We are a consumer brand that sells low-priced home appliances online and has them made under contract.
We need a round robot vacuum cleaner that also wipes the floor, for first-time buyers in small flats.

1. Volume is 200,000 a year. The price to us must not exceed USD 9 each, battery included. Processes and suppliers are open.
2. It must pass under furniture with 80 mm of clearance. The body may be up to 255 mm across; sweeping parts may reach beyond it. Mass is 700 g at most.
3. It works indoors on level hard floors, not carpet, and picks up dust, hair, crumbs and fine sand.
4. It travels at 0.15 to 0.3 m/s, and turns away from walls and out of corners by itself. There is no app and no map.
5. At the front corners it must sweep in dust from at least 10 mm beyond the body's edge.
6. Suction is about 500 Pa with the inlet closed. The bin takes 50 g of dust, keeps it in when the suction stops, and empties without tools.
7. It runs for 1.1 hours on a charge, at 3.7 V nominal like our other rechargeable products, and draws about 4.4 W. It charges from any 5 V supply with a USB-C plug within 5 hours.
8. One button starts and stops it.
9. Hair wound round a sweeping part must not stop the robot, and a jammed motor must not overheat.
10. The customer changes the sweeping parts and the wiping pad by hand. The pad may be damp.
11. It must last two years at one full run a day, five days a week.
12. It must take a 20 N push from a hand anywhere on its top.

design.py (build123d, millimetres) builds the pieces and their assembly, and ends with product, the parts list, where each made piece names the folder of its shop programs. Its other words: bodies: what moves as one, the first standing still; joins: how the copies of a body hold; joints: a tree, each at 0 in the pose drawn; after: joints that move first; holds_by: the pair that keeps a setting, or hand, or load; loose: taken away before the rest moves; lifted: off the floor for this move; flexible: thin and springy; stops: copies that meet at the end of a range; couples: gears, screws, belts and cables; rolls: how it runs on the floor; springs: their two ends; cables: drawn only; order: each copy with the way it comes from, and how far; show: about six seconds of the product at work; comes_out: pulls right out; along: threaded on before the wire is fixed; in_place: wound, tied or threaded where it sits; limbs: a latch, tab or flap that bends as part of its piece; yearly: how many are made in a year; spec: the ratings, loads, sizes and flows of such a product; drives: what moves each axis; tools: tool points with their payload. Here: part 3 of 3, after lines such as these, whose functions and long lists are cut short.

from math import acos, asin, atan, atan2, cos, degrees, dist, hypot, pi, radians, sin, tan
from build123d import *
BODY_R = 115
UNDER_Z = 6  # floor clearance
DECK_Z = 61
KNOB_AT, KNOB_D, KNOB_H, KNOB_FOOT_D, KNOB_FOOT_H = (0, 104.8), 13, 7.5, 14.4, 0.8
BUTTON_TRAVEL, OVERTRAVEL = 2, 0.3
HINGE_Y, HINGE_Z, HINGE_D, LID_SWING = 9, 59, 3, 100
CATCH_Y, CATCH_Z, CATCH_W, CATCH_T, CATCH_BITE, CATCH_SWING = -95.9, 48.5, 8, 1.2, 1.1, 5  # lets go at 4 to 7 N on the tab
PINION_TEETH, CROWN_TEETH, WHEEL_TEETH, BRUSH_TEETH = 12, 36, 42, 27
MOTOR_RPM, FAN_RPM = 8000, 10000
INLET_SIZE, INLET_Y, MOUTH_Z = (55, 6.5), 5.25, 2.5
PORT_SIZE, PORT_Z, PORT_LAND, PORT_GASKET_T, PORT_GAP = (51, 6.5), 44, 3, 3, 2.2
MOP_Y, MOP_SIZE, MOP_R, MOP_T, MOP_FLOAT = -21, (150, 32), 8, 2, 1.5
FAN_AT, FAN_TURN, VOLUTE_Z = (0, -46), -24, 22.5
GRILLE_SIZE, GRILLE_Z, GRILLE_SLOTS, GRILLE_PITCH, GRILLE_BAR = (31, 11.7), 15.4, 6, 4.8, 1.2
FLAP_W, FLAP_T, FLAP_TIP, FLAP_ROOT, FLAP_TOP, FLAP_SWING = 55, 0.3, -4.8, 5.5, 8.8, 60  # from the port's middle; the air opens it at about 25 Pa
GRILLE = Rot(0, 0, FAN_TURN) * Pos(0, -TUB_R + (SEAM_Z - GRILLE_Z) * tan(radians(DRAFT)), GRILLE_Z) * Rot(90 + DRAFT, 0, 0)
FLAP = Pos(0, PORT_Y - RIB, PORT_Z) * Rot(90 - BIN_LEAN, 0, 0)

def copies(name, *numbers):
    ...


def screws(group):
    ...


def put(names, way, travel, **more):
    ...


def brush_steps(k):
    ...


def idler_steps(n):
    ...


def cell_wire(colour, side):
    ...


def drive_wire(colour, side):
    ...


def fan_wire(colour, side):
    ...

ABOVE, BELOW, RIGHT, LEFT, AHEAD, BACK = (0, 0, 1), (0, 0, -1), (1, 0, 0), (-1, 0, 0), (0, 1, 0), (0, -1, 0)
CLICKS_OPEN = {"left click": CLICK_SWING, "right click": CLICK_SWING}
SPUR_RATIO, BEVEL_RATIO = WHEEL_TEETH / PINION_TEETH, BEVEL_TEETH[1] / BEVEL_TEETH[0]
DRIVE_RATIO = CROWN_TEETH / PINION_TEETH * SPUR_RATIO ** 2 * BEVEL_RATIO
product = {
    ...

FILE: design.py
    "stops": [
        {"joint": "lid", "at": 0, "between": ["Lid-1", "Upper shell-1"]},
        {"joint": "lid", "at": LID_SWING, "between": ["Lid-1", "Top panel-1"]},
        {"joint": "button", "at": 0, "between": ["Button cap-1", "Top panel-1"]},
        {"joint": "button", "at": BUTTON_TRAVEL, "between": ["Switch plunger-1", "Start switch-1"]},
        {"joint": "bin", "at": 0, "between": ["Dust bin-1", "Fan cover-1"]},
        {"joint": "mop plate", "at": -MOP_FLOAT, "between": ["Flange screw-1", "Base-1"]},
        {"joint": "mop plate", "at": MOP_FLOAT, "between": ["Mop plate-1", "Base-1"]},
    ],
    "couples": [
        # The bevel pair is a differential: shaft = turret - 1.5 x axle, so the shaft, motor and brushes also turn as the turret swings
        {"follows": "drive shaft", "drive": "drive axle", "ratio": -BEVEL_RATIO, "between": ["Bevel pinion-1", "Bevel gear-1"]},
        {"follows": "compound gear", "drive": "drive shaft", "ratio": -SPUR_RATIO, "between": ["Compound gear-1", "Output gear-1"]},
        {"follows": "crown gear", "drive": "compound gear", "ratio": -SPUR_RATIO, "between": ["Crown gear-1", "Compound gear-1"]},
        {"follows": "drive rotor", "drive": "crown gear", "ratio": -CROWN_TEETH / PINION_TEETH, "between": ["Motor pinion-1", "Crown gear-1"]},
        {"follows": "brush gear", "drive": "drive shaft", "ratio": -1, "between": ["Brush gear-2", "Brush gear-1"]},
        {"follows": "left brush", "drive": "drive shaft", "between": ["Brush pulley-1", "Brush gear-1"], "belt": "Belt-1"},
        {"follows": "right brush", "drive": "brush gear", "between": ["Brush pulley-2", "Brush gear-2"], "belt": "Belt-2"},
    ],
    "rolls": {"along": list(AHEAD), "wheels": [["drive axle", *copies("Drive tyre", 1, 2)], ["left idler", "Idler tyre-1"], ["right idler", "Idler tyre-2"]], "driven_by": "drive axle"},
    "drives": [
        {"joint": "drive axle", "by": ["Drive motor-1", "Drive rotor-1"], "rated": 0.03, "peak": 0.09, "speed": round(MOTOR_RPM * 6 / DRIVE_RATIO)},  # also swings the turret
        {"joint": "fan", "by": ["Fan motor-1", "Fan rotor-1"], "rated": 0.0012, "peak": 0.004, "speed": FAN_RPM * 6},
    ],
    "tools": [{"on": "Dust bin-1", "at": [*FAN_AT, PORT_Z], "payload_kg": 0.05}],  # a bin full of dust
    # Rails: VBUS, 5 V 0.5 A from the USB-C inlet to the charger. VBAT, 3.7 V from the protected cell, 1.2 A running and about 4 A as the motors start, on 24 AWG to socket 1.
    # The cell's thermistor works on its own protection board, so it has two leads and the charger's temperature input is not used.
    # The start switch sets a latch that turns on two 4 A transistors behind a 3 A fuse; a second press cuts both motors.
    # VBUS clears the latch, and so does a cell under 3.1 V: the motors then stay off until the button is pressed off and on.
    # Drive motor: VBAT through Q1 and a 0.75 A PTC, 0.55 A, socket 2. Fan motor: VBAT through Q2 and a 1 A PTC, 0.65 A, socket 3. There is no brake, encoder or sensor.
    "cables": [lead(colour, side) for lead in (cell_wire, drive_wire, fan_wire) for colour, side in (("red", -1), ("black", 1))],
    "order": [
        {"put": ["Base-1"]},
        {"group": "gearbox", "steps": [
            {"put": ["Gearbox case-1"]},
            put(copies("Gear pin", 1, 2), ABOVE, 20),
            put("Crown gear-1", ABOVE, 20),
            {"group": "motor", "steps": [{"put": ["Drive motor-1", "Drive rotor-1"]}, put("Motor pinion-1", RIGHT, 10)]},
            put("@motor", ABOVE, 20),
            put("Compound gear-1", ABOVE, 15),
            {"group": "shaft", "steps": [{"put": ["Drive shaft-1"]}, put("Output gear-1", ABOVE, 16)]},
            put("@shaft", ABOVE, 32),
            put("Gearbox cover-1", ABOVE, 20),
            put(screws("gearbox"), ABOVE, 20),
            put("Brush gear-1", ABOVE, 10),
            put("Brush gear-2", ABOVE, 10),
            put("Brush gear pin-1", ABOVE, 14)]},
        put("@gearbox", ABOVE, 45),
        put(screws("mount"), ABOVE, 30),
        put("Turret body-1", BELOW, 36),
        put("Bevel pinion-1", BELOW, 22),
        {"group": "axle", "steps": [
            {"put": ["Drive axle-1"]}, put("Bevel gear-1", LEFT, 24),
            put("Drive wheel-1", LEFT, 14), put("Drive wheel-2", RIGHT, 14), put("Drive tyre-1", LEFT, 14), put("Drive tyre-2", RIGHT, 14)]},
        put("@axle", BELOW, 26),
        put("Turret cap-1", BELOW, 16),
        put(screws("turret"), BELOW, 20),
        *idler_steps(1), *idler_steps(2),
        put(copies("Brush spindle", 1, 2), BELOW, 52),
        put(copies("Brush pulley", 1, 2), ABOVE, 10),
        put(screws("pulley"), ABOVE, 12),
        {"put": ["Belt-1"], "in_place": "wound"}, {"put": ["Belt-2"], "in_place": "wound"},  # endless belts, stretched over the pulleys' flanges
        put("Scraper-1", ABOVE, 60),
        put("Clamp strip-1", ABOVE, 48),
        put(screws("strip"), ABOVE, 52),
        {"put": ["Exhaust grille-1"], "path": [list(GRILLE.z_axis.direction * -4.5), [0, 0, 55]]},
        put(["Fan motor-1", "Fan rotor-1"], ABOVE, 55),
        put("Impeller-1", ABOVE, 52),
        put("Fan cover-1", ABOVE, 52),
        put(screws("fan"), ABOVE, 45),
        put("Intake gasket-1", ABOVE, 35),
        {"group": "inlet", "steps": [{"put": ["Inlet duct-1"]}, put("Inlet gasket-1", BACK, 6)]},
        put("@inlet", ABOVE, 60),
        put(screws("duct"), ABOVE, 52),
        {"group": "mop plate", "steps": [{"put": ["Mop plate-1"]}, put(copies("Hook patch", 1, 2), BELOW, 8), put(copies("Mop spring", 1, 2), ABOVE, 18)]},
        put("@mop plate", BELOW, 20),
        put(copies("Flange screw", 1, 2), ABOVE, 50),
        put("Cell pad-1", ABOVE, 52),
        put("Battery-1", ABOVE, 52),
        put("Cell strap-1", ABOVE, 45),
        put(screws("strap"), ABOVE, 50),
        {"group": "board", "steps": [
            {"put": ["Board-1"]}, put(["USB socket-1", *copies("Socket", 1, 2, 3)], ABOVE, 8), put(["Start switch-1", "Switch plunger-1"], ABOVE, 8)]},
        put("@board", ABOVE, 26),
        put(screws("board"), ABOVE, 30),
        put(copies("Plug", 1, 2, 3), ABOVE, 20),
        put("Button cap-1", ABOVE, 12),
        {"group": "top", "steps": [
            {"put": ["Upper shell-1"]},
            {"group": "bin", "steps": [
                {"put": ["Dust bin-1"]},
                {"put": ["Bin flap-1"], "path": [list(FLAP.z_axis.direction * 3), [0, 0, 25]]},
                {"group": "cover", "steps": [
                    {"put": ["Bin cover-1"]}, {"group": "filter", "steps": [{"put": ["Filter frame-1"]}, put("Filter cloth-1", BELOW, 5)]}, put("@filter", BELOW, 14)]},
                put("@cover", ABOVE, 16)]},
            put("@bin", ABOVE, 40),  # on the line it goes in last, under the open lid
            put("Lid-1", ABOVE, 24),
            put("Top panel-1", ABOVE, 12),
            put(screws("panel"), BELOW, 28),
            put("Knob-1", ABOVE, 8),
            put(screws("knob"), BELOW, 28)]},
        put("@top", ABOVE, 40),
        put(screws("shell"), BELOW, 56),
        put("Mop pad-1", BELOW, 8),
        *brush_steps(0), *brush_steps(1),
    ],
    "show": [
        {"move": {"button": BUTTON_TRAVEL}, "seconds": 0.4},
        {"move": {"button": 1, "flap": FLAP_SWING}, "seconds": 0.2},
        {"move": {"drive axle": 1080, "fan": 7200}, "seconds": 2.2, "steady": True},
        {"move": {"turret": 360, "fan": 10800}, "seconds": 1.2, "steady": True},
        {"move": {"button": BUTTON_TRAVEL}, "seconds": 0.2},
        {"move": {"button": 0, "flap": 0, "catch": CATCH_SWING}, "seconds": 0.2},
        {"move": {"lid": LID_SWING, **CLICKS_OPEN}, "seconds": 0.9},
        {"move": {"bin": 45}, "seconds": 0.9},
    ],
    "spec": {
        "grams": 610,
        "size": [2 * BODY_R, 2 * BODY_R, DECK_Z + KNOB_H], "volts": 3.7, "watts": 4.4, "run_hours": 1.1,
        "flows": [{"of": "air", "bar": 0.005, "in": [0, INLET_Y, UNDER_Z + 1], "out": list((GRILLE * Pos(GRILLE_PITCH / 2, 0, -1)).position), "open": {"flap": FLAP_SWING}}],
    },
}
